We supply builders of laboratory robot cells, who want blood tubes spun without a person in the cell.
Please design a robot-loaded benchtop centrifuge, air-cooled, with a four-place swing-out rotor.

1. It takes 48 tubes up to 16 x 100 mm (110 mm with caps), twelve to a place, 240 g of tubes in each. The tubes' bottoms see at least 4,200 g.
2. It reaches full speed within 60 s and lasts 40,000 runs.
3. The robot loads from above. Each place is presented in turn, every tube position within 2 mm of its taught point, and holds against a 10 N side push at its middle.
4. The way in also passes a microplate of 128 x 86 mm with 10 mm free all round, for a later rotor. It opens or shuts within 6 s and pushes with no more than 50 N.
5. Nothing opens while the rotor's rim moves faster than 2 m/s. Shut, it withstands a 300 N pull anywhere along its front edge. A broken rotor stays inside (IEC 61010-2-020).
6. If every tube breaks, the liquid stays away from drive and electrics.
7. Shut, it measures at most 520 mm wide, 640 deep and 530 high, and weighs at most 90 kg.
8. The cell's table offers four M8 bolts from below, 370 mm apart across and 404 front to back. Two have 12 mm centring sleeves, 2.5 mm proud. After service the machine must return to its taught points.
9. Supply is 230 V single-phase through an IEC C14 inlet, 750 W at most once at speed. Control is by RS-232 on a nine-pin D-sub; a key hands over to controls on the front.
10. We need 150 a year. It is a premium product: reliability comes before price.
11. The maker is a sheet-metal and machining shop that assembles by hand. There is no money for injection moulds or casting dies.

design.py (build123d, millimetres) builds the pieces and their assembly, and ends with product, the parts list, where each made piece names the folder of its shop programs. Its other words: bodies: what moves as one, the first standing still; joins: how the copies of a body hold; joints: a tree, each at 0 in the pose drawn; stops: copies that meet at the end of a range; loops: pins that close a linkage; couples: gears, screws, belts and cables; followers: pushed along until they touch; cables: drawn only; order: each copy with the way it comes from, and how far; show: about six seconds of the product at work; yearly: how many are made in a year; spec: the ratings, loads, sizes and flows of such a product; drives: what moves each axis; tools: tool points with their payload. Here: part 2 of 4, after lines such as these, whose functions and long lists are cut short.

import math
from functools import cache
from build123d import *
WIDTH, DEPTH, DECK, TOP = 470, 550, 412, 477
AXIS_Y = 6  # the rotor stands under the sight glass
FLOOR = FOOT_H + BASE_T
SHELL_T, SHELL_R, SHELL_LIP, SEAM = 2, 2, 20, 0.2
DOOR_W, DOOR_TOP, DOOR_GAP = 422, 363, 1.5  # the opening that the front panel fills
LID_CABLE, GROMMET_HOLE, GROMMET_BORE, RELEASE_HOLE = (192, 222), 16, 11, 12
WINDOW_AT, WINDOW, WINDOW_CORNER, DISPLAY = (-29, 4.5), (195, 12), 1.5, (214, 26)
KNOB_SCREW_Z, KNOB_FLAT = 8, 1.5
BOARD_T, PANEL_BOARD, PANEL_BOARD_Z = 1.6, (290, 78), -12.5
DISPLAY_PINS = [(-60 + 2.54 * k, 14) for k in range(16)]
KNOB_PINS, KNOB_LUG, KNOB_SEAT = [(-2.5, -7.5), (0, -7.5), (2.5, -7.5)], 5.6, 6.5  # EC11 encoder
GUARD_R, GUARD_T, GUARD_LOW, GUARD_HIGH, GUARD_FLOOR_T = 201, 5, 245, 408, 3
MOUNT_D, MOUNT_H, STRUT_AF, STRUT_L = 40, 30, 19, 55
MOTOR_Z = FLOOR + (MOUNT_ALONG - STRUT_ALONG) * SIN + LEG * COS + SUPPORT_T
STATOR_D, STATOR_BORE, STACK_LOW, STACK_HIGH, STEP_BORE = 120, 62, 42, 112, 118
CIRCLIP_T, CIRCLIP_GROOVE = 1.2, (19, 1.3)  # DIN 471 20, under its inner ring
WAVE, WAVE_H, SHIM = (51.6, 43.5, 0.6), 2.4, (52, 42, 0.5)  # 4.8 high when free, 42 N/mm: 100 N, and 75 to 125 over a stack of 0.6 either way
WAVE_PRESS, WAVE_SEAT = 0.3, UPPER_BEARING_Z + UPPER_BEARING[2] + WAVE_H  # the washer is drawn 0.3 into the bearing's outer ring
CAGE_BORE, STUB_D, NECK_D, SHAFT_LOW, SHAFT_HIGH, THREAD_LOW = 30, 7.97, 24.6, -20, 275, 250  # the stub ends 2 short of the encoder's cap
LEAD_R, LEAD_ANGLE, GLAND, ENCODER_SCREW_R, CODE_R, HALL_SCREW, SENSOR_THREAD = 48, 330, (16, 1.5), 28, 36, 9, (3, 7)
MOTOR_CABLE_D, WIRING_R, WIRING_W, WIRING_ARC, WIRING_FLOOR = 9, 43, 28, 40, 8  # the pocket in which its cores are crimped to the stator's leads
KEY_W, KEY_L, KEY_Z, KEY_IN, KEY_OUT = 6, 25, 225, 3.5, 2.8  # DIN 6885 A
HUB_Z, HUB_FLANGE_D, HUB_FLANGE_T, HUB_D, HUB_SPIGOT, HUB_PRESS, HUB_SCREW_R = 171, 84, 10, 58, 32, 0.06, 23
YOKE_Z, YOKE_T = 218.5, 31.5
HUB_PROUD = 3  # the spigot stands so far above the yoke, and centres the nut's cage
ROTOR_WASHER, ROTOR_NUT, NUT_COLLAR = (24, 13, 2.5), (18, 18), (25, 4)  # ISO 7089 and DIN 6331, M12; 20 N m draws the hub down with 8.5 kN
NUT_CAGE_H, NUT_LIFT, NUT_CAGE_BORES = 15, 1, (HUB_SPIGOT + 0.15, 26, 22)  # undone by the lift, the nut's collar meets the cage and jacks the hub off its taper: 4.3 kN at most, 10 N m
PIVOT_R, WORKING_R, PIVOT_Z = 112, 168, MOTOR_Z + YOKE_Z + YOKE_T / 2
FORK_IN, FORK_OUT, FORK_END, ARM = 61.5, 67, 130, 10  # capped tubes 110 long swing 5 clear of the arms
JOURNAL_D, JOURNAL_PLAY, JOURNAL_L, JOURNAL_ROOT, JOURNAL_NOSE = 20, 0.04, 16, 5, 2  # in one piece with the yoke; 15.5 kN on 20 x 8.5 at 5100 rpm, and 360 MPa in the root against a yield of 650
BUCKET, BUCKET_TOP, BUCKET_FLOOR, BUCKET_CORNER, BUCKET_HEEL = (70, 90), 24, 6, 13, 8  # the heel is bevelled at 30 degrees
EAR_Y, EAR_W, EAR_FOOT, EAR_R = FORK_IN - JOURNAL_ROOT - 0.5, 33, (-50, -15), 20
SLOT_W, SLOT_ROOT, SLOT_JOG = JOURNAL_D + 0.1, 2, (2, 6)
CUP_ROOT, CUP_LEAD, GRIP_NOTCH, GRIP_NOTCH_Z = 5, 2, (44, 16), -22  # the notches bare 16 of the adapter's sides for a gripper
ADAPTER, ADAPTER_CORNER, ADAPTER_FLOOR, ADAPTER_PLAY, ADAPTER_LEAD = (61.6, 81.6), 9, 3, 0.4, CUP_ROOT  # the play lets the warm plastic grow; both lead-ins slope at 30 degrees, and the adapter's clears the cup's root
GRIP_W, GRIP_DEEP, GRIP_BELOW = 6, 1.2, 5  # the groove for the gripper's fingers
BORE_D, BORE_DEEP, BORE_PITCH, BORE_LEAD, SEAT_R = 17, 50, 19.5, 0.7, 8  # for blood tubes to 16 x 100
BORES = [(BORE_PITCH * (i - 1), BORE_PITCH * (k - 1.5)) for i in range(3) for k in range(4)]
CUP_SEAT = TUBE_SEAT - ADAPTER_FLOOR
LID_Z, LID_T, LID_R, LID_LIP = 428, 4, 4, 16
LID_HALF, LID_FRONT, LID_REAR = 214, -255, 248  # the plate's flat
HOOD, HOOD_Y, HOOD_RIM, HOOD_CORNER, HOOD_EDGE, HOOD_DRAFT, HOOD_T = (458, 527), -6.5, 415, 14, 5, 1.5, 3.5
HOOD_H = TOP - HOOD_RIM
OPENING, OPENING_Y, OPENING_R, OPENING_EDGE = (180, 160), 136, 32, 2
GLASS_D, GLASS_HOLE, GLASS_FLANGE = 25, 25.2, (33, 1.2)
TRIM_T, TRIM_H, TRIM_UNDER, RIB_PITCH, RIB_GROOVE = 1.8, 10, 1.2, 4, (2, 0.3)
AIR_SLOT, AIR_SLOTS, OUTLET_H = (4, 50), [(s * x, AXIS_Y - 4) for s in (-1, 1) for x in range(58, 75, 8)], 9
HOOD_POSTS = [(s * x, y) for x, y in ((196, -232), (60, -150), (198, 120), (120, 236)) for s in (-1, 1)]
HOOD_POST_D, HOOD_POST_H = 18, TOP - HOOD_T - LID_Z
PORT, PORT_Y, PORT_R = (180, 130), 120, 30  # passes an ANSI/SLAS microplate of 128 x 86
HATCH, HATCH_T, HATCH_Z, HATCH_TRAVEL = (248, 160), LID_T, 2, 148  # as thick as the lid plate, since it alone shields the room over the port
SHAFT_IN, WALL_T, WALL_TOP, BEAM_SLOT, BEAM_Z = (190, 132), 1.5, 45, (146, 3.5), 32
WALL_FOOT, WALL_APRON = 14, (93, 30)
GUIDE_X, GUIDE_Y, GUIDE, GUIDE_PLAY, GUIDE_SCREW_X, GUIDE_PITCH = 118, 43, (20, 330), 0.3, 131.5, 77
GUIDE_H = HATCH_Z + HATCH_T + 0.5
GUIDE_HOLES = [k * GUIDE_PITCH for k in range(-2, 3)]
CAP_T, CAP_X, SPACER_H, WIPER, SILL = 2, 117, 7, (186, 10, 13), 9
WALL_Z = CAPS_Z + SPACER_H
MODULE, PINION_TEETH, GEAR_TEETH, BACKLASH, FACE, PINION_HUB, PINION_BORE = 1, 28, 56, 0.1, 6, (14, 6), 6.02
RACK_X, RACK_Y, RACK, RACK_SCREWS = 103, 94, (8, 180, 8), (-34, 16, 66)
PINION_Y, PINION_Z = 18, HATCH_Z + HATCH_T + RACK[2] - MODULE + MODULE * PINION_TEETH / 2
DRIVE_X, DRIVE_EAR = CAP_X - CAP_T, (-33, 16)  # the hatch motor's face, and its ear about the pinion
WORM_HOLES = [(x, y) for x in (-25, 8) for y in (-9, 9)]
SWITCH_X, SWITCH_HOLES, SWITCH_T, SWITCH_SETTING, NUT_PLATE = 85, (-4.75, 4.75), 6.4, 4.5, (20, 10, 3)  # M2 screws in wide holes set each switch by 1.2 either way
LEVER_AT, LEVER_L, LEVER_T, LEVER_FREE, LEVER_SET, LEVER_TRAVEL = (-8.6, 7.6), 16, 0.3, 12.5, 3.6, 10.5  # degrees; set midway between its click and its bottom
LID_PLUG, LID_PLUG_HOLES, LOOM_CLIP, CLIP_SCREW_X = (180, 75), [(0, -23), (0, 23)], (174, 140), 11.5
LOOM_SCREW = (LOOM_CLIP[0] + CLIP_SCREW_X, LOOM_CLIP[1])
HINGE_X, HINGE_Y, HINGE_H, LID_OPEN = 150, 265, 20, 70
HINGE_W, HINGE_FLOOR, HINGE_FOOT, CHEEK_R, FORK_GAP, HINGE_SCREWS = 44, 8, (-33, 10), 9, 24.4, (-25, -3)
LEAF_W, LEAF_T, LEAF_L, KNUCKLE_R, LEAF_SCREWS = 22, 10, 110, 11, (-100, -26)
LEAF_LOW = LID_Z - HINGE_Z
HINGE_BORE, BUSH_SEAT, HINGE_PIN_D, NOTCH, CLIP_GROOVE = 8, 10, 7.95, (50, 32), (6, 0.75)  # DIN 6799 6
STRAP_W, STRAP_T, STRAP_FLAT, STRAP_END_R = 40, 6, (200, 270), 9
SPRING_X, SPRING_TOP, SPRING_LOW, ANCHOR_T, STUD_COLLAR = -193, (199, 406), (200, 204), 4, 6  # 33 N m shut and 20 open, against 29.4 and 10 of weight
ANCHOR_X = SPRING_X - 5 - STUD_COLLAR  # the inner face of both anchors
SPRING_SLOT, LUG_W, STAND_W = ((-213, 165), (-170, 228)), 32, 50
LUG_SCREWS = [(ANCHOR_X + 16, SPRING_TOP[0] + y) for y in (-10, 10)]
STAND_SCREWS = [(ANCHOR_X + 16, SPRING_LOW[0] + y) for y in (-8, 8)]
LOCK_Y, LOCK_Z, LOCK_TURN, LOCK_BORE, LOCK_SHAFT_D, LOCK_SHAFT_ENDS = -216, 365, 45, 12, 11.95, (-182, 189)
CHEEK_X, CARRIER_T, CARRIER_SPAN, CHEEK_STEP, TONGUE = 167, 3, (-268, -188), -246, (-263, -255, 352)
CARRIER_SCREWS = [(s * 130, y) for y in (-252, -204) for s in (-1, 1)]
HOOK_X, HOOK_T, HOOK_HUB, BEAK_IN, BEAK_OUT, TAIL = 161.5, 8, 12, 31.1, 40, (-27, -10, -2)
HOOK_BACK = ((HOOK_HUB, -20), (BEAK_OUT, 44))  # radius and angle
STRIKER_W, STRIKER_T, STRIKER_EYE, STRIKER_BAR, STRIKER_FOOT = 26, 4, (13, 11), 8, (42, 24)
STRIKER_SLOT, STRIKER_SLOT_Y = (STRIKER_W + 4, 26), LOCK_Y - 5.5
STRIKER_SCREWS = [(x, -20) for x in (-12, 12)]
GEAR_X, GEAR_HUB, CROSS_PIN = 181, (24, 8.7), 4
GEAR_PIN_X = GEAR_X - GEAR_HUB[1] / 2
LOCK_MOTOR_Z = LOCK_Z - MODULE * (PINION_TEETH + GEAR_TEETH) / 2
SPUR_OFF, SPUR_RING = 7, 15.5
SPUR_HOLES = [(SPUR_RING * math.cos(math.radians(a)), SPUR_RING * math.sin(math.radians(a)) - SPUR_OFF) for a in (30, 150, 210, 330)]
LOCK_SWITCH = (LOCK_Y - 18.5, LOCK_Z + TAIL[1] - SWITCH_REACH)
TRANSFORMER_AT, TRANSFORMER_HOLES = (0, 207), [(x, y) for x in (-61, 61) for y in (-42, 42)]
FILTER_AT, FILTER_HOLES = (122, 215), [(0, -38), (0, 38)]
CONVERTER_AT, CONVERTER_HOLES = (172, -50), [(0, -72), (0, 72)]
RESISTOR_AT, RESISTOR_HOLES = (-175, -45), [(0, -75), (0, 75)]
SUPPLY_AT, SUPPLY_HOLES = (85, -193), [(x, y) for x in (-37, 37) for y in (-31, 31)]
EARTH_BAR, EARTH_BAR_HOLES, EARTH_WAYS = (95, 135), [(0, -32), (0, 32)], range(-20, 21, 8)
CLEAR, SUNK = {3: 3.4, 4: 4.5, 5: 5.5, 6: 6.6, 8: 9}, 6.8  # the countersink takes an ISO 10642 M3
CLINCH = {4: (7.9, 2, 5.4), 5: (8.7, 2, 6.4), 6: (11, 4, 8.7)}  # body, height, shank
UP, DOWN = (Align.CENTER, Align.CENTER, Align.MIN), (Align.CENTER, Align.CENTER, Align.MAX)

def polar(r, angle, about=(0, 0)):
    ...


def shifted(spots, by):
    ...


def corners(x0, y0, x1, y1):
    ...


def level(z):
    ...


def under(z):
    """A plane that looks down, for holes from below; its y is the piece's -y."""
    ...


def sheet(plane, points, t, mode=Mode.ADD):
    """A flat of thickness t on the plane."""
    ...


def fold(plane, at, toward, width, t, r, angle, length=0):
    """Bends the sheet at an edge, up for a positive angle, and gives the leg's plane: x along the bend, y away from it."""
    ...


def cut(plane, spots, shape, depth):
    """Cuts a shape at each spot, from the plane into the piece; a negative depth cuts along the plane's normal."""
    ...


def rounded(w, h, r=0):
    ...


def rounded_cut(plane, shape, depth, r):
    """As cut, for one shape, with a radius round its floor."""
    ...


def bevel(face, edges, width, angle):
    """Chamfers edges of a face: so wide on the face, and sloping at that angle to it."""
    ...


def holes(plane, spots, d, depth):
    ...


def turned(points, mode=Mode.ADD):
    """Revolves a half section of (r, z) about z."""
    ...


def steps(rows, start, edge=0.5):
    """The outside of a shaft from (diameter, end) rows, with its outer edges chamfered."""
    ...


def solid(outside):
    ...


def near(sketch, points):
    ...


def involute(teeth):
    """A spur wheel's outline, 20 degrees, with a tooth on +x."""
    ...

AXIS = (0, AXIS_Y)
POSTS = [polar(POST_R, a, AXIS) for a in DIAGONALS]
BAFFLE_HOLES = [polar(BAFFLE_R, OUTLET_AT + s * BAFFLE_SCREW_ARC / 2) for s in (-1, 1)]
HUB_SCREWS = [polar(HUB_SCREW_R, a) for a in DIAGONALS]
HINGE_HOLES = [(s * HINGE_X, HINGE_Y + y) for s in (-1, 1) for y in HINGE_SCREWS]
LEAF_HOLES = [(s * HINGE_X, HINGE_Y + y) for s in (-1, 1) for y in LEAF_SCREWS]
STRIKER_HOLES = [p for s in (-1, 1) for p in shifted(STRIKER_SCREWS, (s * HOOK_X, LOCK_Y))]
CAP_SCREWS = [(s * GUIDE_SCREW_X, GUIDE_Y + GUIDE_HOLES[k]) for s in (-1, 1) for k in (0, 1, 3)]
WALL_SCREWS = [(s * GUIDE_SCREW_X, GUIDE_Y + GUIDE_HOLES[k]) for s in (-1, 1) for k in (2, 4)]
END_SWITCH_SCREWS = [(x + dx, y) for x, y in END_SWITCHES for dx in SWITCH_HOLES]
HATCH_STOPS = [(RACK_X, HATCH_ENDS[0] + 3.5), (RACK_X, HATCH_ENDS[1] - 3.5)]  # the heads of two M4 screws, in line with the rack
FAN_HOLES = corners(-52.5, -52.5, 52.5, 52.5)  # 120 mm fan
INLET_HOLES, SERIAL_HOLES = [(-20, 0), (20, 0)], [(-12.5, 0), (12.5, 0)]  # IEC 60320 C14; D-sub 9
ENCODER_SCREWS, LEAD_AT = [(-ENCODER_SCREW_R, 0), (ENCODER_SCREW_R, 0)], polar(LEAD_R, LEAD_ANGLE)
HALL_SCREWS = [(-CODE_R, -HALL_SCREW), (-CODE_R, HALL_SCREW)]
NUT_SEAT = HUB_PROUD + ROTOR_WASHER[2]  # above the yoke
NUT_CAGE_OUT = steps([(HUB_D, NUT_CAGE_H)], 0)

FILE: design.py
NUT_CAGE_IN = [(NUT_CAGE_BORES[0] / 2 + 0.5, 0)] + [(d / 2, z) for d, *zs in zip(NUT_CAGE_BORES, (0.5, HUB_PROUD + 0.5, NUT_SEAT + NUT_COLLAR[1] + NUT_LIFT),
                                                                               (HUB_PROUD + 0.5, NUT_SEAT + NUT_COLLAR[1] + NUT_LIFT, NUT_CAGE_H)) for z in zs]


def make_nut_cage():
    """The hub's screws hold it on the yoke; it keeps nut and washer with the rotor."""
    with BuildPart() as cage:
        turned(NUT_CAGE_OUT + NUT_CAGE_IN[::-1])
        holes(level(NUT_CAGE_H), HUB_SCREWS, CLEAR[6], NUT_CAGE_H)
    return cage.part


FORK_TIP, QUARTERS = 2, (0, 90, 180, 270)
JOURNAL_R = (JOURNAL_D - JOURNAL_PLAY) / 2
JOURNALS = [Rot(0, 0, a) * Location((PIVOT_R, s * FORK_IN, YOKE_T / 2), (90 * s, 0, 0)) for a in QUARTERS for s in (-1, 1)]  # z points from the prong's face into the fork


def yoke_outline():
    """Four arms, each with a head that carries one journal of either neighbouring fork."""
    half = [(FORK_IN + ARM, FORK_IN, 12), (FORK_END, FORK_IN, FORK_TIP), (FORK_END, FORK_OUT, 6)]  # x, y, radius
    quarter = [(x, -y, r) for x, y, r in half[::-1]] + [(ARM, 0, 40)] + half
    points = [(Vector(x, y).rotate(Axis.Z, a), r) for a in QUARTERS for x, y, r in quarter]
    with BuildSketch() as outline:
        Polygon(*[p for p, _ in points], align=None)
        for p, r in points:
            fillet(near(outline, [p]), r)
    return outline.sketch


def make_yoke():
    """The journals and their roots are polished before plating."""
    with BuildPart() as yoke:
        extrude(yoke_outline(), amount=YOKE_T)
        with Locations(*JOURNALS):
            Cylinder(JOURNAL_R, JOURNAL_L, align=UP)
        for along, r in ((0, JOURNAL_ROOT), (JOURNAL_L, JOURNAL_NOSE)):
            rims = yoke.edges().filter_by(GeomType.CIRCLE)
            fillet([min(rims, key=lambda rim: (rim.arc_center - (journal * Pos(0, 0, along)).position).length) for journal in JOURNALS], r)
        holes(level(YOKE_T), [(0, 0)], HUB_SPIGOT, YOKE_T)
        holes(level(YOKE_T), HUB_SCREWS, CLEAR[6], YOKE_T)
    return yoke.part


BUCKET_LOW = CUP_SEAT - BUCKET_FLOOR
CUP = (ADAPTER[0] + 2 * ADAPTER_PLAY, ADAPTER[1] + 2 * ADAPTER_PLAY, ADAPTER_CORNER)


def bucket_plan():
    """The corners run out at 45 degrees to the two ears."""
    x, ear = BUCKET[0] / 2, EAR_W / 2
    shoulders, tips = corners(-x, x - ear - EAR_Y, x, EAR_Y - x + ear), corners(-ear, -EAR_Y, ear, EAR_Y)
    with BuildSketch() as plan:
        Polygon(*sorted(shoulders + tips, key=lambda p: math.atan2(p[1], p[0])), align=None)
        fillet(near(plan, shoulders), BUCKET_CORNER)
        fillet(near(plan, tips), 4)
    return plan.sketch


def bucket_flanks():
    """What is cut away under the ears, in y and z."""
    (low, high), wall, room = EAR_FOOT, BUCKET[1] / 2, 25
    past = Vector(EAR_Y, high) + Vector(EAR_Y - wall, high - low).normalized() * room
    with BuildSketch() as flanks:
        Polygon((wall, low), (wall, BUCKET_LOW - room), (past.X + room, BUCKET_LOW - room), (past.X + room, past.Y), past, align=None)
        fillet(near(flanks, [(wall, low)]), EAR_R)
        mirror(about=Plane.YZ)
    return flanks.sketch


def grip_notch():
    with BuildSketch() as notch:
        with Locations((0, BUCKET_TOP)):
            RectangleRounded(GRIP_NOTCH[0], 2 * (BUCKET_TOP - GRIP_NOTCH_Z), GRIP_NOTCH[1])
    return notch.sketch


def hanging_slot():
    """Open below, with a seat that slants a little: the bucket comes off its journals only if it shifts sideways as it rises, so it can't follow an adapter up."""
    x, z = SLOT_JOG
    with BuildSketch() as slot:
        SlotCenterPoint((-x / 2, -z / 2), (0, 0), SLOT_W)
        SlotCenterPoint((-x, (CUP_SEAT - z) / 2), (-x, -z), SLOT_W)
    return slot.sketch


def make_bucket():
    """Its origin is on the journals' axis."""
    with BuildPart() as bucket:
        extrude(level(BUCKET_LOW) * bucket_plan(), amount=BUCKET_TOP - BUCKET_LOW)
        rounded_cut(level(BUCKET_TOP), rounded(*CUP), BUCKET_TOP - CUP_SEAT, CUP_ROOT)
        rim = bucket.faces().sort_by(Axis.Z)[-1]
        bevel(rim, rim.inner_wires()[0].edges(), CUP_LEAD, 60)
        for shape in (bucket_flanks(), grip_notch()):
            cut(Plane.YZ.offset(BUCKET[0] / 2), [(0, 0)], shape, BUCKET[0])
        sole = bucket.faces().sort_by(Axis.Z)[0]
        bevel(sole, sole.edges(), BUCKET_HEEL, 30)
        for s in (-1, 1):
            rounded_cut(Plane.XZ.offset(s * EAR_Y), hanging_slot(), s * (EAR_Y - BUCKET[1] / 2), SLOT_ROOT)
    return bucket.part


ADAPTER_H = ADAPTER_FLOOR + BORE_DEEP


def make_tube_adapter():
    with BuildPart() as adapter:
        outline = rounded(*ADAPTER, ADAPTER_CORNER)
        extrude(outline, amount=ADAPTER_H)
        sole = adapter.faces().sort_by(Axis.Z)[0]
        bevel(sole, sole.edges(), ADAPTER_LEAD, 60)
        cut(level(ADAPTER_H - GRIP_BELOW), [(0, 0)], outline - rounded(*(side - 2 * GRIP_DEEP for side in ADAPTER), ADAPTER_CORNER - GRIP_DEEP), GRIP_W)
        holes(level(ADAPTER_H), BORES, BORE_D, BORE_DEEP - SEAT_R)
        with Locations(*[(x, y, ADAPTER_FLOOR + SEAT_R) for x, y in BORES]):
            Sphere(SEAT_R, mode=Mode.SUBTRACT)  # cradles the tube's round bottom
        chamfer([wire.edge() for wire in adapter.faces().sort_by(Axis.Z)[-1].inner_wires()], BORE_LEAD)
    return adapter.part


# ---- Lid
def make_lid_plate():
    t, plate = LID_T, level(-LID_T)
    with BuildPart() as lid:
        sheet(plate, corners(-LID_HALF, LID_FRONT, LID_HALF, LID_REAR), t)
        for s in (-1, 1):
            fold(plate, (s * LID_HALF, (LID_FRONT + LID_REAR) / 2), 90 - 90 * s, LID_REAR - LID_FRONT, t, LID_R, 90, LID_LIP)
        fold(plate, (0, LID_FRONT), 270, 2 * LID_HALF - 2, t, LID_R, 90, LID_LIP)
        cut(plate, [(0, PORT_Y)], rounded(*PORT, PORT_R), -t)
        cut(plate, AIR_SLOTS, rounded(*AIR_SLOT, AIR_SLOT[0] / 2), -t)  # the chamber's air inlet; it lies further out than the motor cover's mouth, so that the rotor sucks there too
        holes(plate, [AXIS], GLASS_HOLE, -t)
        holes(plate, [LID_CABLE], GROMMET_HOLE, -t)
        holes(plate, HOOD_POSTS + shifted(BAFFLE_HOLES, AXIS), CLEAR[4], -t)
        holes(plate, LEAF_HOLES, CLEAR[6], -t)
        holes(plate, CAP_SCREWS + WALL_SCREWS + STRIKER_HOLES + LUG_SCREWS + HATCH_STOPS + [LOOM_SCREW], 4, -t)
        holes(plate, shifted(LID_PLUG_HOLES, LID_PLUG), 3, -t)
        holes(plate, END_SWITCH_SCREWS, SWITCH_SETTING, -t)
    return lid.part


def hood_body(inset, low=0):
    """The hood's skin, or the same shape so much further in, from the height low above its rim."""
    lean, top = math.tan(math.radians(HOOD_DRAFT)), HOOD_H - inset
    step = inset + low * lean
    with BuildPart() as body:
        with BuildSketch(level(low)):
            RectangleRounded(HOOD[0] - 2 * step, HOOD[1] - 2 * step, HOOD_CORNER - step)
        extrude(amount=top - low, taper=HOOD_DRAFT)
        if inset < HOOD_EDGE:
            fillet(body.edges().group_by(Axis.Z)[-1], HOOD_EDGE - inset)
    return body.part


def make_hood():
    with BuildPart() as hood:
        add(hood_body(0))
        add(hood_body(HOOD_T, -1), mode=Mode.SUBTRACT)
        cut(level(HOOD_H), [(0, OPENING_Y - HOOD_Y)], rounded(*OPENING, OPENING_R), HOOD_T)
        fillet(hood.faces().sort_by(Axis.Z)[-1].inner_wires()[0].edges(), OPENING_EDGE)
        holes(level(HOOD_H), [(0, AXIS_Y - HOOD_Y)], GLASS_HOLE, HOOD_T)
        cut(level(NOTCH[1]), [(s * HINGE_X, HOOD[1] / 2) for s in (-1, 1)], rounded(NOTCH[0], 20), NOTCH[1])  # for the hinges
        cut(level(OUTLET_H), [(0, HOOD[1] / 2)], rounded(2 * HINGE_X, 20), OUTLET_H)  # air outlet
    return hood.part


def make_edge_trim():
    """Clip-on edge protector; it runs round the hood's rim from hinge to hinge."""
    with BuildPart() as trim:
        add(hood_body(-TRIM_T, -TRIM_UNDER))
        add(hood_body(HOOD_T + TRIM_T, -2 * TRIM_UNDER), mode=Mode.SUBTRACT)
        split(bisect_by=level(TRIM_H - TRIM_UNDER), keep=Keep.BOTTOM)
        fillet(trim.faces().sort_by(Axis.Z)[0].edges(), TRIM_UNDER)
        fillet(trim.faces().sort_by(Axis.Z)[-1].outer_wire().edges(), TRIM_UNDER)
        add(hood_body(0).cut(hood_body(HOOD_T, -1)), mode=Mode.SUBTRACT)
        cut(level(TRIM_H), [(0, HOOD[1] / 2)], rounded(2 * HINGE_X + NOTCH[0] + 4, 30), 2 * TRIM_H)
        (w, deep), grooves = RIB_GROOVE, []  # between the ribs over its steel clips; the corners are drawn smooth
        for turn, (run, across) in ((0, HOOD), (90, HOOD[::-1]), (270, HOOD[::-1])):
            face, count = across / 2 + TRIM_T - TRIM_H / 2 * math.tan(math.radians(HOOD_DRAFT)), int((run / 2 - HOOD_CORNER - w) / RIB_PITCH)
            notch = Face(Wire.make_polygon([(0, deep - face), (-w, -deep - face), (w, -deep - face)]))
            grooves += [Rot(0, 0, turn) * Pos(k * RIB_PITCH, 0, TRIM_H) * notch for k in range(-count, count + 1)]
        extrude(grooves, amount=2 * TRIM_H, dir=(0, 0, -1), mode=Mode.SUBTRACT)
    return trim.part


HOOD_POST_OUT, INSERT_HOLE = steps([(HOOD_POST_D, HOOD_POST_H)], 0), (5, 12)


def make_hood_post():
    with BuildPart() as post:
        turned(solid(HOOD_POST_OUT))
        holes(under(0), [(0, 0)], *INSERT_HOLE)
    return post.part


GLASS_OUT = steps([(GLASS_D, 0), GLASS_FLANGE], -LID_T)


def make_sight_glass():
    with BuildPart() as glass:
        turned(solid(GLASS_OUT))
    return glass.part


def make_hatch_plate():
    with BuildPart() as plate:
        extrude(rounded(*HATCH, 4), amount=HATCH_T)
        with Locations(*[Location((RACK_X, RACK_Y - PORT_Y + y, 0), (180, 0, 0)) for y in RACK_SCREWS]):
            CounterSinkHole(CLEAR[3] / 2, SUNK / 2, counter_sink_angle=90)
    return plate.part


def make_shaft_wall():
    t, hx, hy = WALL_T, SHAFT_IN[0] / 2, SHAFT_IN[1] / 2
    root, top, wing = hy + 2 * t, WALL_TOP - WALL_Z, GUIDE_X + GUIDE[0]
    with BuildPart() as wall:
        sheet(Plane.XY, corners(-wing, root, wing, root + WALL_FOOT), t)
        sheet(Plane.XY, corners(-WALL_APRON[0], root, WALL_APRON[0], root + WALL_APRON[1]), t)  # keeps fingers from the hatch's edge and its switch
        holes(Plane.XY, [(s * GUIDE_SCREW_X, GUIDE_PITCH) for s in (-1, 1)], CLEAR[4], -t)
        back = fold(Plane.XY, (-t, root), 270, 2 * hx, t, t, 90, top - 2 * t)
        cut(back, [(0, 0, BEAM_Z - WALL_Z)], rounded(*BEAM_SLOT, BEAM_SLOT[1] / 2), -t)
        fold(back, (hx - t, hy, (top + 3 * t) / 2), 180, top - 3 * t, t, t, -90, 2 * hy - t - 0.3)
    return wall.part


REBATE = HATCH[0] / 2 + GUIDE_PLAY - GUIDE_X
GUIDE_SPOTS = [(GUIDE_SCREW_X - GUIDE_X, y) for y in GUIDE_HOLES]


def make_hatch_guide():
    with BuildPart() as guide:
        sheet(Plane.XY, corners(0, -GUIDE[1] / 2, GUIDE[0], GUIDE[1] / 2), GUIDE_H)
        cut(level(GUIDE_H), [(0, 0)], rounded(2 * REBATE, GUIDE[1]), GUIDE_H - HATCH_Z)
        holes(level(GUIDE_H), GUIDE_SPOTS, CLEAR[4], GUIDE_H)
    return guide.part


def make_guide_cap():
    with BuildPart() as cap:
        sheet(Plane.XY, corners(CAP_X - GUIDE_X, -GUIDE[1] / 2, GUIDE[0], GUIDE[1] / 2), CAP_T)
        holes(level(CAP_T), GUIDE_SPOTS, CLEAR[4], CAP_T)
    return cap.part


def make_drive_cap():
    """The right guide's cap, with an ear for the hatch motor."""
    y, z, t = PINION_Y - GUIDE_Y, PINION_Z - GUIDE_H, CAP_T
    with BuildPart() as cap:
        add(make_guide_cap())
        ear = fold(Plane.XY, (CAP_X - GUIDE_X, y + sum(DRIVE_EAR) / 2), 180, DRIVE_EAR[1] - DRIVE_EAR[0], t, t, 90, z + 15 - 2 * t)
        holes(ear, [(0, y, z)], 11, -t)
        holes(ear, [(0, y + u, z + v) for u, v in WORM_HOLES], CLEAR[3], -t)
    return cap.part


TOOTH, HUB_EDGE = math.pi * MODULE, 0.3
RACK_GAP, RACK_TEETH = PINION_Y - RACK_Y, range(-4, 53)  # a gap lies under the pinion


def make_rack():
    w, length, h = RACK
    flank = lambda z: TOOTH / 4 + BACKLASH / 2 + (z - h + MODULE) * math.tan(math.radians(20))
    root = h - 2.25 * MODULE
    with BuildPart() as rack:
        Box(w, length, h, align=UP)
        with BuildSketch(Plane.YZ):
            with Locations(*[(RACK_GAP + k * TOOTH, 0) for k in RACK_TEETH]):
                Polygon((-flank(root), root), (flank(root), root), (flank(h), h), (-flank(h), h), align=None)
        extrude(amount=w, both=True, mode=Mode.SUBTRACT)
        holes(level(h), [(0, y) for y in RACK_SCREWS], 3, h)
    return rack.part


def make_pinion():
    with BuildPart() as pinion:
        extrude(involute(PINION_TEETH), amount=FACE)
        Cylinder(PINION_HUB[0] / 2, PINION_HUB[1], align=DOWN)
        chamfer(pinion.faces().sort_by(Axis.Z)[0].edges(), HUB_EDGE)
        holes(level(FACE), [(0, 0)], PINION_BORE, FACE + PINION_HUB[1])
        holes(Plane.YZ, [(0, -PINION_HUB[1] / 2)], 3, -PINION_HUB[0])
    return pinion.part


def make_sill_strip():
    """Closed-cell foam under a slip film, which soaks up nothing and can be wiped; it fills the gap under the hatch."""
    with BuildPart() as strip:
        extrude(rounded(PORT[0] + 2 * SILL, PORT[1] + 2 * SILL, PORT_R + SILL), amount=HATCH_Z)
        cut(level(HATCH_Z), [(0, 0)], rounded(*PORT, PORT_R), HATCH_Z)
    return strip.part


def make_nut_plate():
    """Takes both screws of a switch from behind."""
    with BuildPart() as plate:
        extrude(rounded(*NUT_PLATE[:2], 2), amount=NUT_PLATE[2])
        holes(Plane.XY, [(x, 0) for x in SWITCH_HOLES], 2, -NUT_PLATE[2])
    return plate.part


# ---- Hinges and gas spring anchors
def hinge_base_outline():
    with BuildSketch() as outline:
        Polygon(*corners(HINGE_FOOT[0], 0, 0, HINGE_FLOOR), align=None)
        Polygon((-CHEEK_R, 0), (HINGE_FOOT[1], 0), (HINGE_FOOT[1], HINGE_FLOOR), (CHEEK_R, HINGE_H), (-CHEEK_R, HINGE_H), align=None)
        with Locations((0, HINGE_H)):
            Circle(CHEEK_R)
        fillet(near(outline, [(-CHEEK_R, HINGE_FLOOR)]), 8.5)
    return outline.sketch


def make_hinge_base():
    with BuildPart() as base:
        extrude(Plane.YZ * hinge_base_outline(), amount=HINGE_W / 2, both=True)
        cut(level(HINGE_FLOOR), [(0, 0)], rounded(FORK_GAP, 80), -2 * HINGE_H)
        holes(Plane.YZ.offset(HINGE_W / 2), [(0, HINGE_H)], HINGE_BORE, HINGE_W)
        holes(level(HINGE_FLOOR), [(0, y) for y in HINGE_SCREWS], 6, HINGE_FLOOR)
    return base.part


def hinge_leaf_outline():
    heel = HINGE_H - HINGE_FLOOR  # it meets the base's floor when the lid is open
    with BuildSketch() as outline:
        Circle(KNUCKLE_R)
        Polygon(*corners(-LEAF_L, LEAF_LOW, 0, LEAF_LOW + LEAF_T), align=None)
        fillet([v for v in outline.vertices() if -2 * KNUCKLE_R < v.X < 0 and v.Y], 6.5)
        with Locations(Rot(0, 0, LID_OPEN - 90)):
            Polygon((0, 0), (KNUCKLE_R, 0), (heel, 4), (heel, 9), (0, KNUCKLE_R), align=None)
    return outline.sketch


def make_hinge_leaf():
    with BuildPart() as leaf:
        extrude(Plane.YZ * hinge_leaf_outline(), amount=LEAF_W / 2, both=True)
        holes(Plane.YZ.offset(LEAF_W / 2), [(0, 0)], BUSH_SEAT, LEAF_W)
        holes(level(LEAF_LOW + LEAF_T), [(0, y) for y in LEAF_SCREWS], 6, LEAF_T)
    return leaf.part


def clipped(length):
    """Rows of an 8 mm journal that ends in a groove for an E-clip."""
    return [(HINGE_PIN_D, length), (CLIP_GROOVE[0], length + CLIP_GROOVE[1]), (HINGE_PIN_D, length + 2.5)]


HINGE_PIN_L, STUD_L = HINGE_W + 0.3, STUD_COLLAR + 10.4
HINGE_PIN_ROWS = [(11, 0), *clipped(HINGE_PIN_L)]
STUD_ROWS = [(8, 0), (14, STUD_COLLAR), *clipped(STUD_L)]


def make_hinge_pin():
    with BuildPart() as pin:
        turned(solid(steps(HINGE_PIN_ROWS, -2, 0.2)))
    return pin.part


def make_spring_stud():
    with BuildPart() as stud:
        turned(solid(steps(STUD_ROWS, -ANCHOR_T, 0.2)))
    return stud.part


def make_hinge_strap():
    """Carries the right hinge's moment to a post, past the thin deck; turned over, it serves the left."""
    (x, y), w, (front, rear) = POSTS[0], STRAP_W / 2, STRAP_FLAT
    with BuildPart() as strap:
        with BuildSketch():
            Polygon((HINGE_X - w, rear), (HINGE_X - w, front), (x - STRAP_END_R, y), (x + STRAP_END_R, y), (HINGE_X + w, front), (HINGE_X + w, rear), align=None)
            with Locations((x, y)):
                Circle(STRAP_END_R)
        extrude(amount=STRAP_T / 2, both=True)
        holes(level(STRAP_T / 2), [(x, y), *(p for p in HINGE_HOLES if p[0] > 0)], CLEAR[6], STRAP_T)
    return strap.part


def anchor(foot, angle, width, reach, screws, d):
    """An angle whose leg's inner face is x = 0, with a hole for a spring stud reach from the foot's seat."""
    t = ANCHOR_T
    sheet(foot, corners(t, -width / 2, 25, width / 2), t)
    leg = fold(foot, (t, 0), 180, width, t, t, angle)
    end = abs(reach) - 2 * t + 12
    sheet(leg, [(-width / 2, 0), (width / 2, 0), (width / 2, end - 14), (8, end), (-8, end), (-width / 2, end - 14)], t)
    holes(leg, [(0, 0, reach)], 8.2, -t)
    holes(foot, screws, d, -t)


def make_spring_lug():
    with BuildPart() as lug:
        anchor(level(-ANCHOR_T), -90, LUG_W, SPRING_TOP[1] - LID_Z + LID_T, shifted(LUG_SCREWS, (-ANCHOR_X, -SPRING_TOP[0])), CLEAR[4])
    return lug.part


def make_spring_stand():
    with BuildPart() as stand:
        anchor(Plane.XY, 90, STAND_W, SPRING_LOW[1] - FLOOR, shifted(STAND_SCREWS, (-ANCHOR_X, -SPRING_LOW[0])), CLEAR[6])
    return stand.part

# ---- Lock
def lock_stops(head_r=4.25, along=14):
    """Two M5 heads: the left hook's tail meets one when locked, its back the other when free."""
    root, tip = (Vector(polar(r, a - LOCK_TURN)) for r, a in HOOK_BACK)
    back = (tip - root).normalized()
    free = root + back * along + Vector(back.Y, -back.X) * head_r
    return shifted([(TAIL[0] + 5, TAIL[1] - head_r), (free.X, free.Y)], (LOCK_Y, LOCK_Z))


LOCK_STOPS = lock_stops()


def make_lock_carrier():
    t, (front, rear), top = CARRIER_T, CARRIER_SPAN, DECK - SHELL_T
    web, half, shoulder = level(top - t), CHEEK_X - t, DOOR_TOP + 0.5
    with BuildPart() as carrier:
        sheet(web, corners(-half, front, half, rear), t)
        holes(web, [AXIS], 2 * (GUARD_R + GUARD_T + 3), -t)
        holes(web, CARRIER_SCREWS, CLEAR[5], -t)
        for s, low in ((-1, LOCK_Z - 30), (1, LOCK_MOTOR_Z - 30)):
            cheek = fold(web, (s * half, (front + rear) / 2), 90 - 90 * s, rear - front, t, t, -90)
            outline = [(front, top - 2 * t), (front, shoulder), (TONGUE[0], shoulder), (TONGUE[0], TONGUE[2] + 2), (TONGUE[0] + 2, TONGUE[2]), (TONGUE[1] - 2, TONGUE[2]),
                       (TONGUE[1], TONGUE[2] + 2), (TONGUE[1], shoulder), (CHEEK_STEP, shoulder), (CHEEK_STEP, low), (rear, low), (rear, top - 2 * t)]
            sheet(cheek, [(0, y, z) for y, z in outline], t)
            holes(cheek, [(0, LOCK_Y, LOCK_Z)], 14, -t)
            if s < 0:
                holes(cheek, [(0, y, z) for y, z in LOCK_STOPS], CLEAR[5], -t)
            cut(level(top), [(s * HOOK_X, STRIKER_SLOT_Y)], rounded(*STRIKER_SLOT), top - LOCK_Z - 19)
        holes(cheek, [(0, LOCK_SWITCH[0] + y, LOCK_SWITCH[1]) for y in SWITCH_HOLES], SWITCH_SETTING, -t)
        holes(cheek, [(0, LOCK_Y, LOCK_MOTOR_Z)], 12.4, -t)
        holes(cheek, [(0, LOCK_Y + y, LOCK_MOTOR_Z + z) for y, z in SPUR_HOLES], CLEAR[3], -t)
    return carrier.part


LOCK_PINS, RELEASE_HEX, RELEASE_DEEP = (-HOOK_X, HOOK_X, GEAR_PIN_X), 5, 7


def make_lock_shaft():
    low, high = LOCK_SHAFT_ENDS
    with BuildPart() as shaft:
        turned(solid(steps([(LOCK_SHAFT_D, high)], low)))
        holes(Plane.YZ.offset(6), [(0, z) for z in LOCK_PINS], CROSS_PIN, 12)
        holes(under(low), [(0, 0)], RELEASE_HEX, RELEASE_DEEP + 3)
        with BuildSketch(level(low)):  # for an ISO 2936 key of 5 mm
            RegularPolygon(RELEASE_HEX / 2 + 0.03, 6, major_radius=False)
        extrude(amount=RELEASE_DEEP, mode=Mode.SUBTRACT)
    return shaft.part


def hook_outline():
    """The beak's underside is concentric with the shaft, behind a ramp that draws the lid down; the tail meets a stop or a switch."""
    throat = polar(BEAK_IN, 66)
    with BuildSketch() as outline:
        with BuildLine():
            Polyline(polar(BEAK_OUT, 100), polar(BEAK_OUT - 3, 108), polar(BEAK_IN + 2.4, 108), polar(BEAK_IN, 94))
            ThreePointArc(polar(BEAK_IN, 94), polar(BEAK_IN, 80), throat)
            Polyline(throat, (0, 0), *(polar(*p) for p in HOOK_BACK))
            ThreePointArc(polar(*HOOK_BACK[1]), polar(BEAK_OUT, 70), polar(BEAK_OUT, 100))
        make_face()
        Circle(HOOK_HUB)
        Polygon(*corners(TAIL[0], TAIL[1], 0, TAIL[2]), align=None)
        fillet(near(outline, [throat, polar(HOOK_HUB, 66), (-HOOK_HUB, TAIL[2]), (-HOOK_HUB / 2, TAIL[1])]), 3.5)
    return outline.sketch


def make_lock_hook():
    with BuildPart() as hook:
        extrude(hook_outline(), amount=HOOK_T / 2, both=True)
        holes(level(HOOK_T / 2), [(0, 0)], LOCK_BORE, HOOK_T)
        holes(Plane.XZ.offset(HOOK_HUB), [(0, 0)], CROSS_PIN, 2 * HOOK_HUB)
    return hook.part


def make_lock_gear():
    with BuildPart() as gear:
        extrude(involute(GEAR_TEETH), amount=FACE)
        Cylinder(GEAR_HUB[0] / 2, GEAR_HUB[1], align=DOWN)
        chamfer(gear.faces().sort_by(Axis.Z)[0].edges(), HUB_EDGE)
        holes(level(FACE), [(0, 0)], LOCK_BORE, FACE + GEAR_HUB[1])
        holes(Plane.YZ.offset(GEAR_HUB[0] / 2), [(0, -GEAR_HUB[1] / 2)], CROSS_PIN, GEAR_HUB[0])
    return gear.part


def make_striker():
    t, foot, w = STRIKER_T, level(-STRIKER_T), STRIKER_W / 2
    eye = LOCK_Z + math.floor(BEAK_IN) - LID_Z + LID_T
    with BuildPart() as striker:
        extrude(foot * Pos(0, -1.5 * t - STRIKER_FOOT[1] / 2) * rounded(*STRIKER_FOOT, 3), amount=t)
        leg = fold(foot, (0, -1.5 * t), 90, STRIKER_W, t, t, -90)
        end = STRIKER_BAR - eye - 2 * t
        sheet(leg, [(-w, 0), (w, 0), (w, end - 4), (w - 4, end), (4 - w, end), (-w, end - 4)], t)
        cut(leg, [(0, 0, eye + STRIKER_EYE[1] / 2)], rounded(*STRIKER_EYE, 0.8), -t)
        holes(foot, STRIKER_SCREWS, CLEAR[4], -t)
    return striker.part


# ---- Bought parts, modelled to their sizes
HEADS = {"ISO4762": {2: (3.8, 2), 3: (5.5, 3), 4: (7, 4), 5: (8.5, 5), 6: (10, 6), 8: (13, 8)}, "ISO7380": {3: (5.7, 1.65), 4: (7.6, 2.2), 5: (9.5, 2.75), 6: (10.5, 3.3)},
         "ISO10642": {3: (6.72, 1.86)}, "TAPPING": {2.9: (5.6, 2.4)}, "ISO4026": {3: (3, 0), 5: (5, 0)}}
NUTS, LOCK_NUT_H = {3: (5.5, 2.4), 4: (7, 3.2), 5: (8, 4.7), 8: (13, 6.8)}, {4: 5, 5: 6.2, 8: 9.2}


def ring(outer, bore, height, z=0):
    turned(corners(bore / 2, z, outer / 2, z + height))


def hexagon(af, z, height, mode=Mode.ADD, turn=0):
    with BuildSketch(level(z)) as shape:
        RegularPolygon(af / 2, 6, major_radius=False, rotation=turn)
    extrude(shape.sketch, amount=height, mode=mode)


def block(x0, y0, z0, x1, y1, z1):
    sheet(level(z0), corners(x0, y0, x1, y1), z1 - z0)


@cache
def make_screw(name):
    kind, size = name.split()
    d, length = map(float, size.lstrip("M").split("x"))
    (head, high), shank = HEADS[kind][d], [(0, -length), (0.38 * d, -length), (d / 2, 0.12 * d - length)]
    top = {"ISO10642": [(d / 2, -high), (head / 2, 0)], "ISO4026": [(d / 2, 0)],
           "ISO7380": [(d / 2, 0), (head / 2, 0), (head / 2, 0.15 * high), (0.42 * head, 0.6 * high), (0.27 * head, high)]}
    top = top.get(kind, [(d / 2, 0), (head / 2, 0), (head / 2, 0.9 * high), (0.45 * head, high)])
    with BuildPart() as screw:
        turned(shank + top + [(0, top[-1][1])])
        hexagon((0.75 if kind == "ISO4762" else 0.55) * d, top[-1][1], -0.45 * d, Mode.SUBTRACT)
    return screw.part


def make_nut(d, af=0, height=0):
    with BuildPart() as nut:
        hexagon(af or NUTS[d][0], 0, height or NUTS[d][1])
        holes(under(0), [(0, 0)], d, 2 * d)
    return nut.part


def make_lock_nut(d):
    af, high = NUTS[d]
    with BuildPart() as nut:
        add(make_nut(d))
        turned([(d / 2, high), (0.47 * af, high), (0.4 * af, LOCK_NUT_H[d]), (d / 2, LOCK_NUT_H[d])])
    return nut.part


def make_collar_nut():
    with BuildPart() as nut:
        add(make_nut(12, *ROTOR_NUT))
        ring(NUT_COLLAR[0], 12, NUT_COLLAR[1])
    return nut.part


def make_spring_pin():
    with BuildPart() as pin:
        turned([(1.2, 0), (1.6, 0), (CROSS_PIN / 2, -0.75), (CROSS_PIN / 2, -19.25), (1.6, -20), (1.2, -20)])
        sheet(Plane.XY, corners(-0.24, -CROSS_PIN, 0.24, 0), -20, Mode.SUBTRACT)
    return pin.part


def make_ring(outer, bore, height, z=0):
    with BuildPart() as washer:
        ring(outer, bore, height, z)
    return washer.part


def make_race(bearing, inner):
    """One ring of a ball bearing; the row of balls is drawn as a bead on the inner one."""
    bore, outer, width = bearing
    parting = bore + 8.6
    with BuildPart() as race:
        ring(parting, bore, width) if inner else ring(outer, parting + 0.1, width)
        chamfer(race.edges().filter_by(GeomType.CIRCLE), 0.6)
        with Locations((0, 0, width / 2)):
            Torus(parting / 2, 2 if inner else 2.05, mode=Mode.ADD if inner else Mode.SUBTRACT)
    return race.part


def make_rod(d, length, edge=0.3):
    with BuildPart() as rod:
        turned(solid(steps([(d, length)], 0, edge)))
    return rod.part


def make_clinch_nut(d):
    body, high, shank = CLINCH[d]
    with BuildPart() as nut:
        ring(body, d, high)
        ring(shank, d, 0.9, -0.9)
    return nut.part


def make_standoff(length):
    with BuildPart() as standoff:
        hexagon(5.5, 0, length, turn=30)
        Cylinder(1.5, 6, align=DOWN)
        holes(level(length), [(0, 0)], 3, 0.6 * length)
    return standoff.part


def make_weld_stud(d, length):
    with BuildPart() as stud:
        turned(solid(steps([(d + 1.5, 1), (d, length)], 0, 0.2)))
    return stud.part


def make_e_clip():
    with BuildPart() as clip:
        ring(12, CLIP_GROOVE[0], 0.7)
        sheet(Plane.XY, [(0, -2.6), (2, -2.6), (7, -4), (7, 4), (2, 2.6), (0, 2.6)], 0.7, Mode.SUBTRACT)
    return clip.part


def make_circlip():
    r, lug, gap = CIRCLIP_GROOVE[0] / 2, 4, 3.6
    eyes = [(s * (gap + lug) / 2, -r - 1.4) for s in (-1, 1)]
    with BuildPart() as clip:
        with BuildSketch():
            with Locations((0, 0.5)):
                Circle(r + 2.1)  # it thins toward its lugs
            Rectangle(gap + 2 * lug, r + lug, align=(Align.CENTER, Align.MAX))
            Circle(r + lug, mode=Mode.INTERSECT)
            Circle(r, mode=Mode.SUBTRACT)
            Rectangle(gap, r + lug, align=(Align.CENTER, Align.MAX), mode=Mode.SUBTRACT)
        extrude(amount=CIRCLIP_T)
        holes(level(CIRCLIP_T), eyes, 2, CIRCLIP_T)
    return clip.part


def make_o_ring(bore, cord):
    with BuildPart() as seal:
        Torus((bore + cord) / 2, cord / 2)
    return seal.part


LUG_T, SERRATED_T = 0.8, 0.5


def make_serrated_washer():
    """Drawn pressed flat."""
    with BuildPart() as washer:
        ring(8, 4.3, SERRATED_T)
        with BuildSketch():
            with PolarLocations(4, 11):
                Rectangle(2, 0.3)
        extrude(amount=SERRATED_T, mode=Mode.SUBTRACT)
    return washer.part


def make_bush(bore, outer, length, flange):
    with BuildPart() as bush:
        ring(flange, bore + 0.04, 1)
        ring(outer, bore + 0.04, length - 1, 1 - length)
    return bush.part


def make_grommet(hole, bore, panel):
    with BuildPart() as grommet:
        turned([(bore / 2, 2), (hole / 2 + 1.5, 2), (hole / 2 + 2.5, 0), (hole / 2, 0), (hole / 2, -panel), (hole / 2 + 1.5, -panel), (hole / 2, -panel - 2), (bore / 2, -panel - 2)])
    return grommet.part


def make_ring_terminal():
    with BuildPart() as terminal:
        ring(8, 4.3, LUG_T)
        block(3, -2, 0, 7, 2, LUG_T)
        block(7, -2.5, 0, 17, 2.5, 4.5)
    return terminal.part


def make_earth_bar():
    with BuildPart() as bar:
        block(-4, -38, 0, 4, 38, 6)
        with Locations(*[(0, y, 6) for y in EARTH_WAYS]):
            Cylinder(2.7, 2.5, align=UP)  # clamping screws
        holes(Plane.YZ.offset(4), [(y, 3) for y in EARTH_WAYS], 3.4, 8)
        holes(level(6), EARTH_BAR_HOLES, CLEAR[4], 6)
    return bar.part


TIE_H, CLIP_H, CLIP_T = 10, 4.7, 1.2  # to the cable's middle; the band


def make_tie_mount():
    """The cables run along x."""
    with BuildPart() as mount:
        extrude(rounded(20, 20, 2), amount=2)
        with Locations(Location((0, 0, TIE_H), (0, 90, 0))):
            Cylinder(8.2, 4)
            Cylinder(7, 4, mode=Mode.SUBTRACT)
    return mount.part


def make_p_clip():
    with BuildPart() as clip:
        block(0, -5, 0, CLIP_SCREW_X + 5, 5, 2 * CLIP_T)
        with Locations(Location((0, 0, CLIP_H), (90, 0, 0))):
            Cylinder(CLIP_H, 10)
            Cylinder(CLIP_H - CLIP_T, 10, mode=Mode.SUBTRACT)
        holes(level(2 * CLIP_T), [(CLIP_SCREW_X, 0)], 4.4, 2 * CLIP_T)
    return clip.part


def make_wiper():
    with BuildPart() as wiper:
        Box(*WIPER, align=UP)
    return wiper.part


def make_gland():
    with BuildPart() as gland:
        turned([(4, -8), (GLAND[0] / 2, -8), (GLAND[0] / 2, 0), (7.6, 0), (7.6, 5.5), (10.6, 5.5), (10.6, 19), (9.6, 22.5), (7.6, 25), (4, 25)])
        hexagon(19, 0, 3.5)
        holes(level(25), [(0, 0)], MOTOR_CABLE_D + 0.2, 33)
    return gland.part


def make_lid_plug():
    with BuildPart() as plug:
        extrude(rounded(10, 54, 2), amount=3)
        block(-10, -18, 0, 10, 18, 14)
        holes(level(14), [(x, 5 * (k - 2.5)) for x in (-5, 5) for k in range(6)], 3.4, 2)  # screw terminals
        holes(level(3), LID_PLUG_HOLES, CLEAR[3], 3)
    return plug.part


def make_mount_head():
    with BuildPart() as plate:
        turned(solid(steps([(8, 0), (MOUNT_D - 0.6, 2)], -23, 0.2)))
    return plate.part


def make_mount_foot():
    with BuildPart() as plate:
        turned([(r, MOUNT_H - z) for r, z in [(4, 0), (MOUNT_D / 2 - 0.3, 0), (MOUNT_D / 2 - 0.3, 2), (6.2, 2), (6.2, 9), (0, 9), (0, 8), (4, 8)]])
    return plate.part


def make_mount_rubber():
    with BuildPart() as rubber:
        turned([(0, 2), (MOUNT_D / 2, 2), (MOUNT_D / 2, MOUNT_H - 2), (6.2, MOUNT_H - 2), (6.2, MOUNT_H - 9), (0, MOUNT_H - 9)])
    return rubber.part


def make_stator():
    with BuildPart() as stator:
        ring(STATOR_D, STATOR_BORE, STACK_HIGH - STACK_LOW, STACK_LOW)
        chamfer(stator.edges().filter_by(GeomType.CIRCLE).sort_by(SortBy.RADIUS)[-2:], 0.4)
        for z in (STACK_LOW - 21, STACK_HIGH):
            ring(108, STATOR_BORE + 6, 21, z)  # end windings
        fillet(stator.edges().group_by(Axis.Z)[0] + stator.edges().group_by(Axis.Z)[-1], 7)
    return stator.part


def make_cage():
    with BuildPart() as cage:
        ring(STATOR_BORE - 0.7, CAGE_BORE, STACK_HIGH - STACK_LOW, STACK_LOW)
        chamfer(cage.edges().filter_by(GeomType.CIRCLE).sort_by(SortBy.RADIUS)[:2], 0.5)
        for z in (STACK_LOW - 8, STACK_HIGH):
            ring(STATOR_BORE - 3, 40, 8, z)  # end rings
    return cage.part


def make_wave_washer():
    outer, bore, t = WAVE
    rise = (WAVE_H + WAVE_PRESS - t) / 2
    wave = lambda r: Edge.make_spline([(*polar(r, a), rise + rise * math.cos(math.radians(3 * a))) for a in range(0, 360, 10)], periodic=True)
    with BuildPart() as washer:
        extrude(Face.make_surface_from_curves(wave(bore / 2), wave(outer / 2)), amount=t, dir=(0, 0, 1))
    return washer.part


def make_key():
    with BuildPart() as key:
        extrude(rounded(KEY_L, KEY_W, KEY_W / 2), amount=KEY_W)
    return key.part


WHEEL_SCREW_Z = 5.5


def make_encoder_case():
    with BuildPart() as case:
        extrude(rounded(2 * ENCODER_SCREW_R + 10, 10, 5), amount=3)
        Cylinder(22, 18, align=UP)
        block(-8, -30, 4, 8, -20, 12)  # socket
        holes(level(16), [(0, 0)], 36, 14)
        holes(level(2), [(0, 0)], 12, 2)
        holes(level(3), ENCODER_SCREWS, 3.2, 3)
        holes(Plane.XZ, [(0, WHEEL_SCREW_Z)], 3.4, 22)  # for the set screw's key
    return case.part


def make_code_wheel():
    with BuildPart() as wheel:
        ring(16, 8, 11, 3)
        ring(34, 16, 0.8, 9)
        holes(Plane.XZ, [(0, WHEEL_SCREW_Z)], 3, 8)
    return wheel.part


def make_hall_sensor():
    with BuildPart() as sensor:
        block(-6, -13, 0, 6, 13, 2)
        block(-6, -5, 2, 6, 5, 5)
        holes(level(2), [(0, y) for _, y in HALL_SCREWS], 3.2, 2)
    return sensor.part


def make_worm_gearbox():
    with BuildPart() as gearbox:
        extrude(Pos(-8.5, 0) * rounded(46, 32, 3), amount=-25)
        Cylinder(5, 0.8, align=UP)
        holes(level(0.8), [(0, 0)], 6.1, 26)
        holes(Plane.XY, WORM_HOLES, 3, 5)
    return gearbox.part


def make_worm_motor():
    with BuildPart() as motor:
        with Locations(Location((-31.5, 0, -12.5), (0, -90, 0))):
            Cylinder(12.2, 31, align=UP)
            fillet(motor.faces().sort_by(Axis.X)[0].edges(), 1.5)
            Cylinder(4.9, 33.4, align=UP)  # rear bearing
    return motor.part


def make_worm_tags():
    with BuildPart() as tags:
        for y in (-8, 8):
            block(-70.5, y - 0.25, -13.9, -62.5, y + 0.25, -11.1)
        holes(Plane.XZ.offset(9), [(-66.5, -12.5)], 1.2, 18)
    return tags.part


def make_spur_gearbox():
    with BuildPart() as gearbox:
        with Locations((0, -SPUR_OFF)):
            Cylinder(18.5, 26.5, align=DOWN)
            Cylinder(17.25, 57.3, align=DOWN)  # motor
        for x in (-12, 12):
            block(x - 0.25, -SPUR_OFF - 1.4, -63.3, x + 0.25, 1.4 - SPUR_OFF, -57.3)  # tags
        Cylinder(6, 6, align=UP)
        holes(level(6), [(0, 0)], 6.1, 12)
        holes(Plane.XY, SPUR_HOLES, 3, 4)
    return gearbox.part


def make_d_shaft(inside, out, flat, facing):
    """A gear motor's 6 mm shaft, 5.5 over its flat."""
    with BuildPart() as shaft:
        turned(solid(steps([(6, out)], -inside, 0.4)))
        sheet(level(out - flat).rotated((0, 0, facing)), corners(2.5, -3, 4, 3), flat, Mode.SUBTRACT)
    return shaft.part


def make_switch_case():
    with BuildPart() as case:
        block(-9.9, -2.9, 0, 9.9, 7.3, SWITCH_T)
        chamfer(case.edges().filter_by(Axis.Z), 0.4)
        holes(level(SWITCH_T), [(x, 0) for x in SWITCH_HOLES], 2.35, SWITCH_T)
        cut(level(SWITCH_T / 2 + 1.05), [(-2.5, 5.9)], rounded(2.9, 2.8), 2.1)  # the plunger's guide
        holes(level(SWITCH_T / 2 + 1.9), [LEVER_AT], 1.3, 3.8)
    return case.part


def make_switch_terminals():
    with BuildPart() as terminals:
        for x in (-8, 0.8, 8):
            block(x - 0.25, -9.3, 1.6, x + 0.25, -2.9, 4.8)
        holes(Plane.YZ.offset(9), [(-7.1, SWITCH_T / 2)], 1.6, 18)
    return terminals.part


def make_switch_lever():
    with BuildPart() as lever:
        with Locations(Location((*LEVER_AT, SWITCH_T / 2), (0, 0, LEVER_FREE))):
            Cylinder(0.6, 3.6)
            Box(LEVER_L, LEVER_T, 3.6, align=(Align.MIN, Align.CENTER, Align.CENTER))
        with Locations(Location((-2.5, 6.3, SWITCH_T / 2), (-90, 0, 0))):
            Cylinder(1, 2.55, align=UP)  # plunger
    return lever.part


SPRING_L, SPRING_STROKE, SPRING_BODY, SPRING_END = 285, 100, 142, 20


def eye_end(x, way):
    with Locations((x, 0)):
        Cylinder(8, 10)
    block(x, -6.4, -5, x + way * (SPRING_END - 3), 6.4, 5)
    with Locations(Location((x + way * (SPRING_END - 1.5), 0, 0), (0, 90, 0))):
        Cylinder(7.2, 3)
    holes(level(5), [(x, 0)], 8.1, 10)


def make_spring_tube():
    with BuildPart() as tube:
        with Locations(Location((SPRING_END, 0, 0), (0, 90, 0))):
            Cylinder(9, SPRING_BODY, align=UP)
        fillet(tube.edges().filter_by(GeomType.CIRCLE), 2.5)
        holes(Plane.YZ.offset(SPRING_END + SPRING_BODY), [(0, 0)], 8.2, SPRING_BODY - 6)
        eye_end(0, 1)
    return tube.part


def make_spring_rod():
    with BuildPart() as rod:
        with Locations(Location((SPRING_L - SPRING_END, 0, 0), (0, -90, 0))):
            Cylinder(4, SPRING_L - 2 * SPRING_END - SPRING_STROKE - 8, align=UP)
        eye_end(SPRING_L, -1)
    return rod.part


def make_transformer():
    with BuildPart() as transformer:
        block(-75, -30, 3, 75, 30, 128)  # core
        block(-50, -52, 28, 50, 52, 103)  # windings
        fillet(transformer.edges().filter_by(Axis.Z).filter_by(lambda e: abs(e.center().Y) > 50), 14)
        block(-75, -50, 0, 75, 50, 3)  # feet
        block(-40, -50, 103, 40, -34, 121)  # terminals
        holes(level(3), TRANSFORMER_HOLES, 7, 3)
    return transformer.part


def make_filter():
    with BuildPart() as unit:
        block(-25, -32, 0, 25, 32, 30)
        extrude(rounded(16, 86, 8), amount=1)
        for x, y in corners(-10, -24, 10, 24):
            block(x - 3.15, y - 0.4, 30, x + 3.15, y + 0.4, 38)  # tabs
        holes(level(1), FILTER_HOLES, CLEAR[4], 1)
    return unit.part


def make_converter():
    with BuildPart() as unit:
        block(-31, -78, 0, 31, 78, 3)
        for x in range(-30, 31, 10):
            block(x - 1, -64, 3, x + 1, 64, 40)  # heat sink
        block(-31, -64, 40, 31, 64, 135)
        block(-24, -56, 135, -8, 56, 147)  # power terminals
        block(10, -56, 135, 20, -10, 145)  # control terminals
        block(10, 10, 135, 20, 40, 145)  # encoder socket
        holes(level(3), CONVERTER_HOLES, CLEAR[4], 3)
    return unit.part


def make_resistor():
    with BuildPart() as unit:
        block(-20, -82, 0, 20, 82, 2)
        block(-20, -68, 2, 20, 68, 20)
        cut(level(20), [(x, 0) for x in range(-15, 16, 6)], rounded(2.5, 136), 3)
        with Locations((0, -25, 17)):
            Cylinder(8, 11, align=UP)  # thermal switch
        for x in (-5, 5):
            block(x - 0.4, -28, 28, x + 0.4, -22, 35)
        holes(level(2), RESISTOR_HOLES, CLEAR[4], 2)
    return unit.part


def make_supply():
    with BuildPart() as unit:
        block(-49.5, -41, 0, 32.5, 41, 30)
        block(32.5, -41, 0, 49.5, 41, 6)
        block(34, -24, 6, 47, 24, 18)  # terminals
        cut(level(30), [(x, 0) for x in range(-38, 23, 10)], rounded(4, 64, 2), 1)  # vents
        holes(under(0), SUPPLY_HOLES, 3, 3)
    return unit.part


def make_fan_frame():
    with BuildPart() as frame:
        for z in (0, 21):
            extrude(level(z) * rounded(120, 120, 6), amount=4)
        Cylinder(59.8, 25, align=UP)
        holes(level(25), [(0, 0)], 115.6, 25)
        Cylinder(21, 3.4, align=UP)
        for size in ((117, 4.4), (4.4, 117)):
            Box(*size, 3.4, align=UP)  # struts
        holes(level(25), FAN_HOLES, 4.3, 25)
    return frame.part


def make_fan_rotor():
    with BuildPart() as rotor:
        with Locations((0, 0, 3.8)):
            Cylinder(21, 20.7, align=UP)
        with Locations(*[Rot(0, 0, 360 / 7 * k) * Pos(36.5, 0, 14) * Rot(50, 0, 0) for k in range(7)]):
            Box(37, 22, 1.4)
    return rotor.part


def make_inlet():
    with BuildPart() as inlet:
        extrude(rounded(31, 51.5, 2), amount=3)
        extrude(rounded(50, 10, 5), amount=3)
        extrude(rounded(27.1, 47.1, 2.3), amount=-24)
        sheet(level(-13.5), shifted([(-12.3, -8.3), (12.3, -8.3), (12.3, 3.3), (7.3, 8.3), (-7.3, 8.3), (-12.3, 3.3)], (0, -13.5)), 16.5, Mode.SUBTRACT)
        for x, y in ((-7, -15.5), (7, -15.5), (0, -11.5)):
            block(x - 1, y - 2, -14, x + 1, y + 2, 1.5)  # pins
        for x, y in [(0, -11.5), *corners(-4, 10.5, 4, 17.5)]:
            block(x - 0.4, y - 2.4, -32, x + 0.4, y + 2.4, -24)  # tabs
        cut(level(3), [(0, 14)], rounded(19.2, 13), 9)
        cut(level(3), [(0, 0.3)], rounded(24, 8) - rounded(23, 7), 1.5)  # fuse drawer
        holes(level(3), INLET_HOLES, CLEAR[3], 3)
    return inlet.part


def make_rocker():
    with BuildPart() as rocker:
        sheet(Plane.XZ.offset(-6.3), [(-8.8, 3.2), (0, 1.8), (8.8, 3.2), (8.2, -3), (-8.2, -3)], 12.6)
    return rocker.part


def make_key_switch():
    with BuildPart() as head:
        turned([(8, -16), (11, -16), (11, 0), (15, 0), (15, 7.5), (13.5, 9), (9.65, 9), (9.65, 2), (0, 2), (0, -2), (8, -2)])
        block(-1.5, 10.3, -1.4, 1.5, 12.7, 0)
    return head.part


def make_key_barrel():
    with BuildPart() as barrel:
        turned(solid(steps([(19, 10.5)], 2, 0.6)))
        cut(level(10.5), [(0, 0)], rounded(2, 8), 6)
    return barrel.part


def make_key_contacts():
    with BuildPart() as contacts:
        block(-15, -17, -20, 15, 17, -12)
        block(-4.9, -20, -45, 4.9, 20, -20)
        holes(level(-12), [(0, 0)], 22, 4)
        holes(under(-45), [(0, -15), (0, 15)], 6.6, 3)
    return contacts.part


def make_serial_socket():
    """D-sub 9; its flange lies behind the panel."""
    with BuildPart() as socket:
        extrude(rounded(31, 12.5, 1.5), amount=-5)
        block(-9.5, -5.4, -11, 9.5, 5.4, -5)
        sheet(Plane.XY, [(-6.9, -3.9), (6.9, -3.9), (8.2, 3.9), (-8.2, 3.9)], 6)
        holes(level(6), [(2.77 * (k - 2), 1.4) for k in range(5)] + [(2.77 * (k - 1.5), -1.4) for k in range(4)], 1.1, 5)
        holes(Plane.XY, SERIAL_HOLES, 3, 5)
    return socket.part


def make_display():
    """It stands on the panel board, with its glass in the bezel's window."""
    with BuildPart() as display:
        Box(*DISPLAY, 9.5, align=UP)
        Box(WINDOW[0], WINDOW[1], -PANEL_BOARD_Z, align=UP)
        with Locations(*shifted(DISPLAY_PINS, (-WINDOW_AT[0], -WINDOW_AT[1]))):
            Box(0.6, 0.6, 3, align=DOWN)
    return display.part


def make_knob_encoder():
    """EC11; its origin is the foot of its bush."""
    with BuildPart() as body:
        Box(11.2, 12, KNOB_SEAT, align=DOWN)
        Box(12, 9, 1, align=DOWN)
        Cylinder(3.5, 7, align=UP)
        for x in (-KNOB_LUG, KNOB_LUG):
            block(x - 0.3, -1, -9.5, x + 0.3, 1, 0)
        for x, y in KNOB_PINS:
            block(x - 0.4, y - 0.2, -10, x + 0.4, y + 0.2, -4.8)
            block(x - 0.4, y, -5.2, x + 0.4, y + 2, -4.8)
        holes(level(7), [(0, 0)], 5.1, 10)
    return body.part


def make_knob_shaft():
    with BuildPart() as shaft:
        turned(solid(steps([(5, 7.5), (6, 20)], -2.4, 0.4)))
        sheet(level(10), corners(-3, KNOB_FLAT, 3, 3), 10, Mode.SUBTRACT)
    return shaft.part


# ---- Places
def on(point, way=(0, 0, 1), x=None):
    return Plane(origin=point, x_dir=x, z_dir=way).location


def each(spots, z, frame=Location(), down=False):
    return [frame * Location((x, y, z), (180 * down, 0, 0)) for x, y in spots]


def where(place, point=(0, 0, 0)):
    return [round(v, 3) for v in (place * Pos(point)).position]


def way(place, vector=(0, 0, 1)):
    return [round(v, 5) for v in (place * Pos(vector)).position - place.position]


X, Y, Z, NX, NY, NZ = (1, 0, 0), (0, 1, 0), (0, 0, 1), (-1, 0, 0), (0, -1, 0), (0, 0, -1)
SIDES = (-1, 1)
DRIVE, MOTOR, LID = Pos(0, AXIS_Y, 0), Pos(0, AXIS_Y, MOTOR_Z), Pos(0, 0, LID_Z)
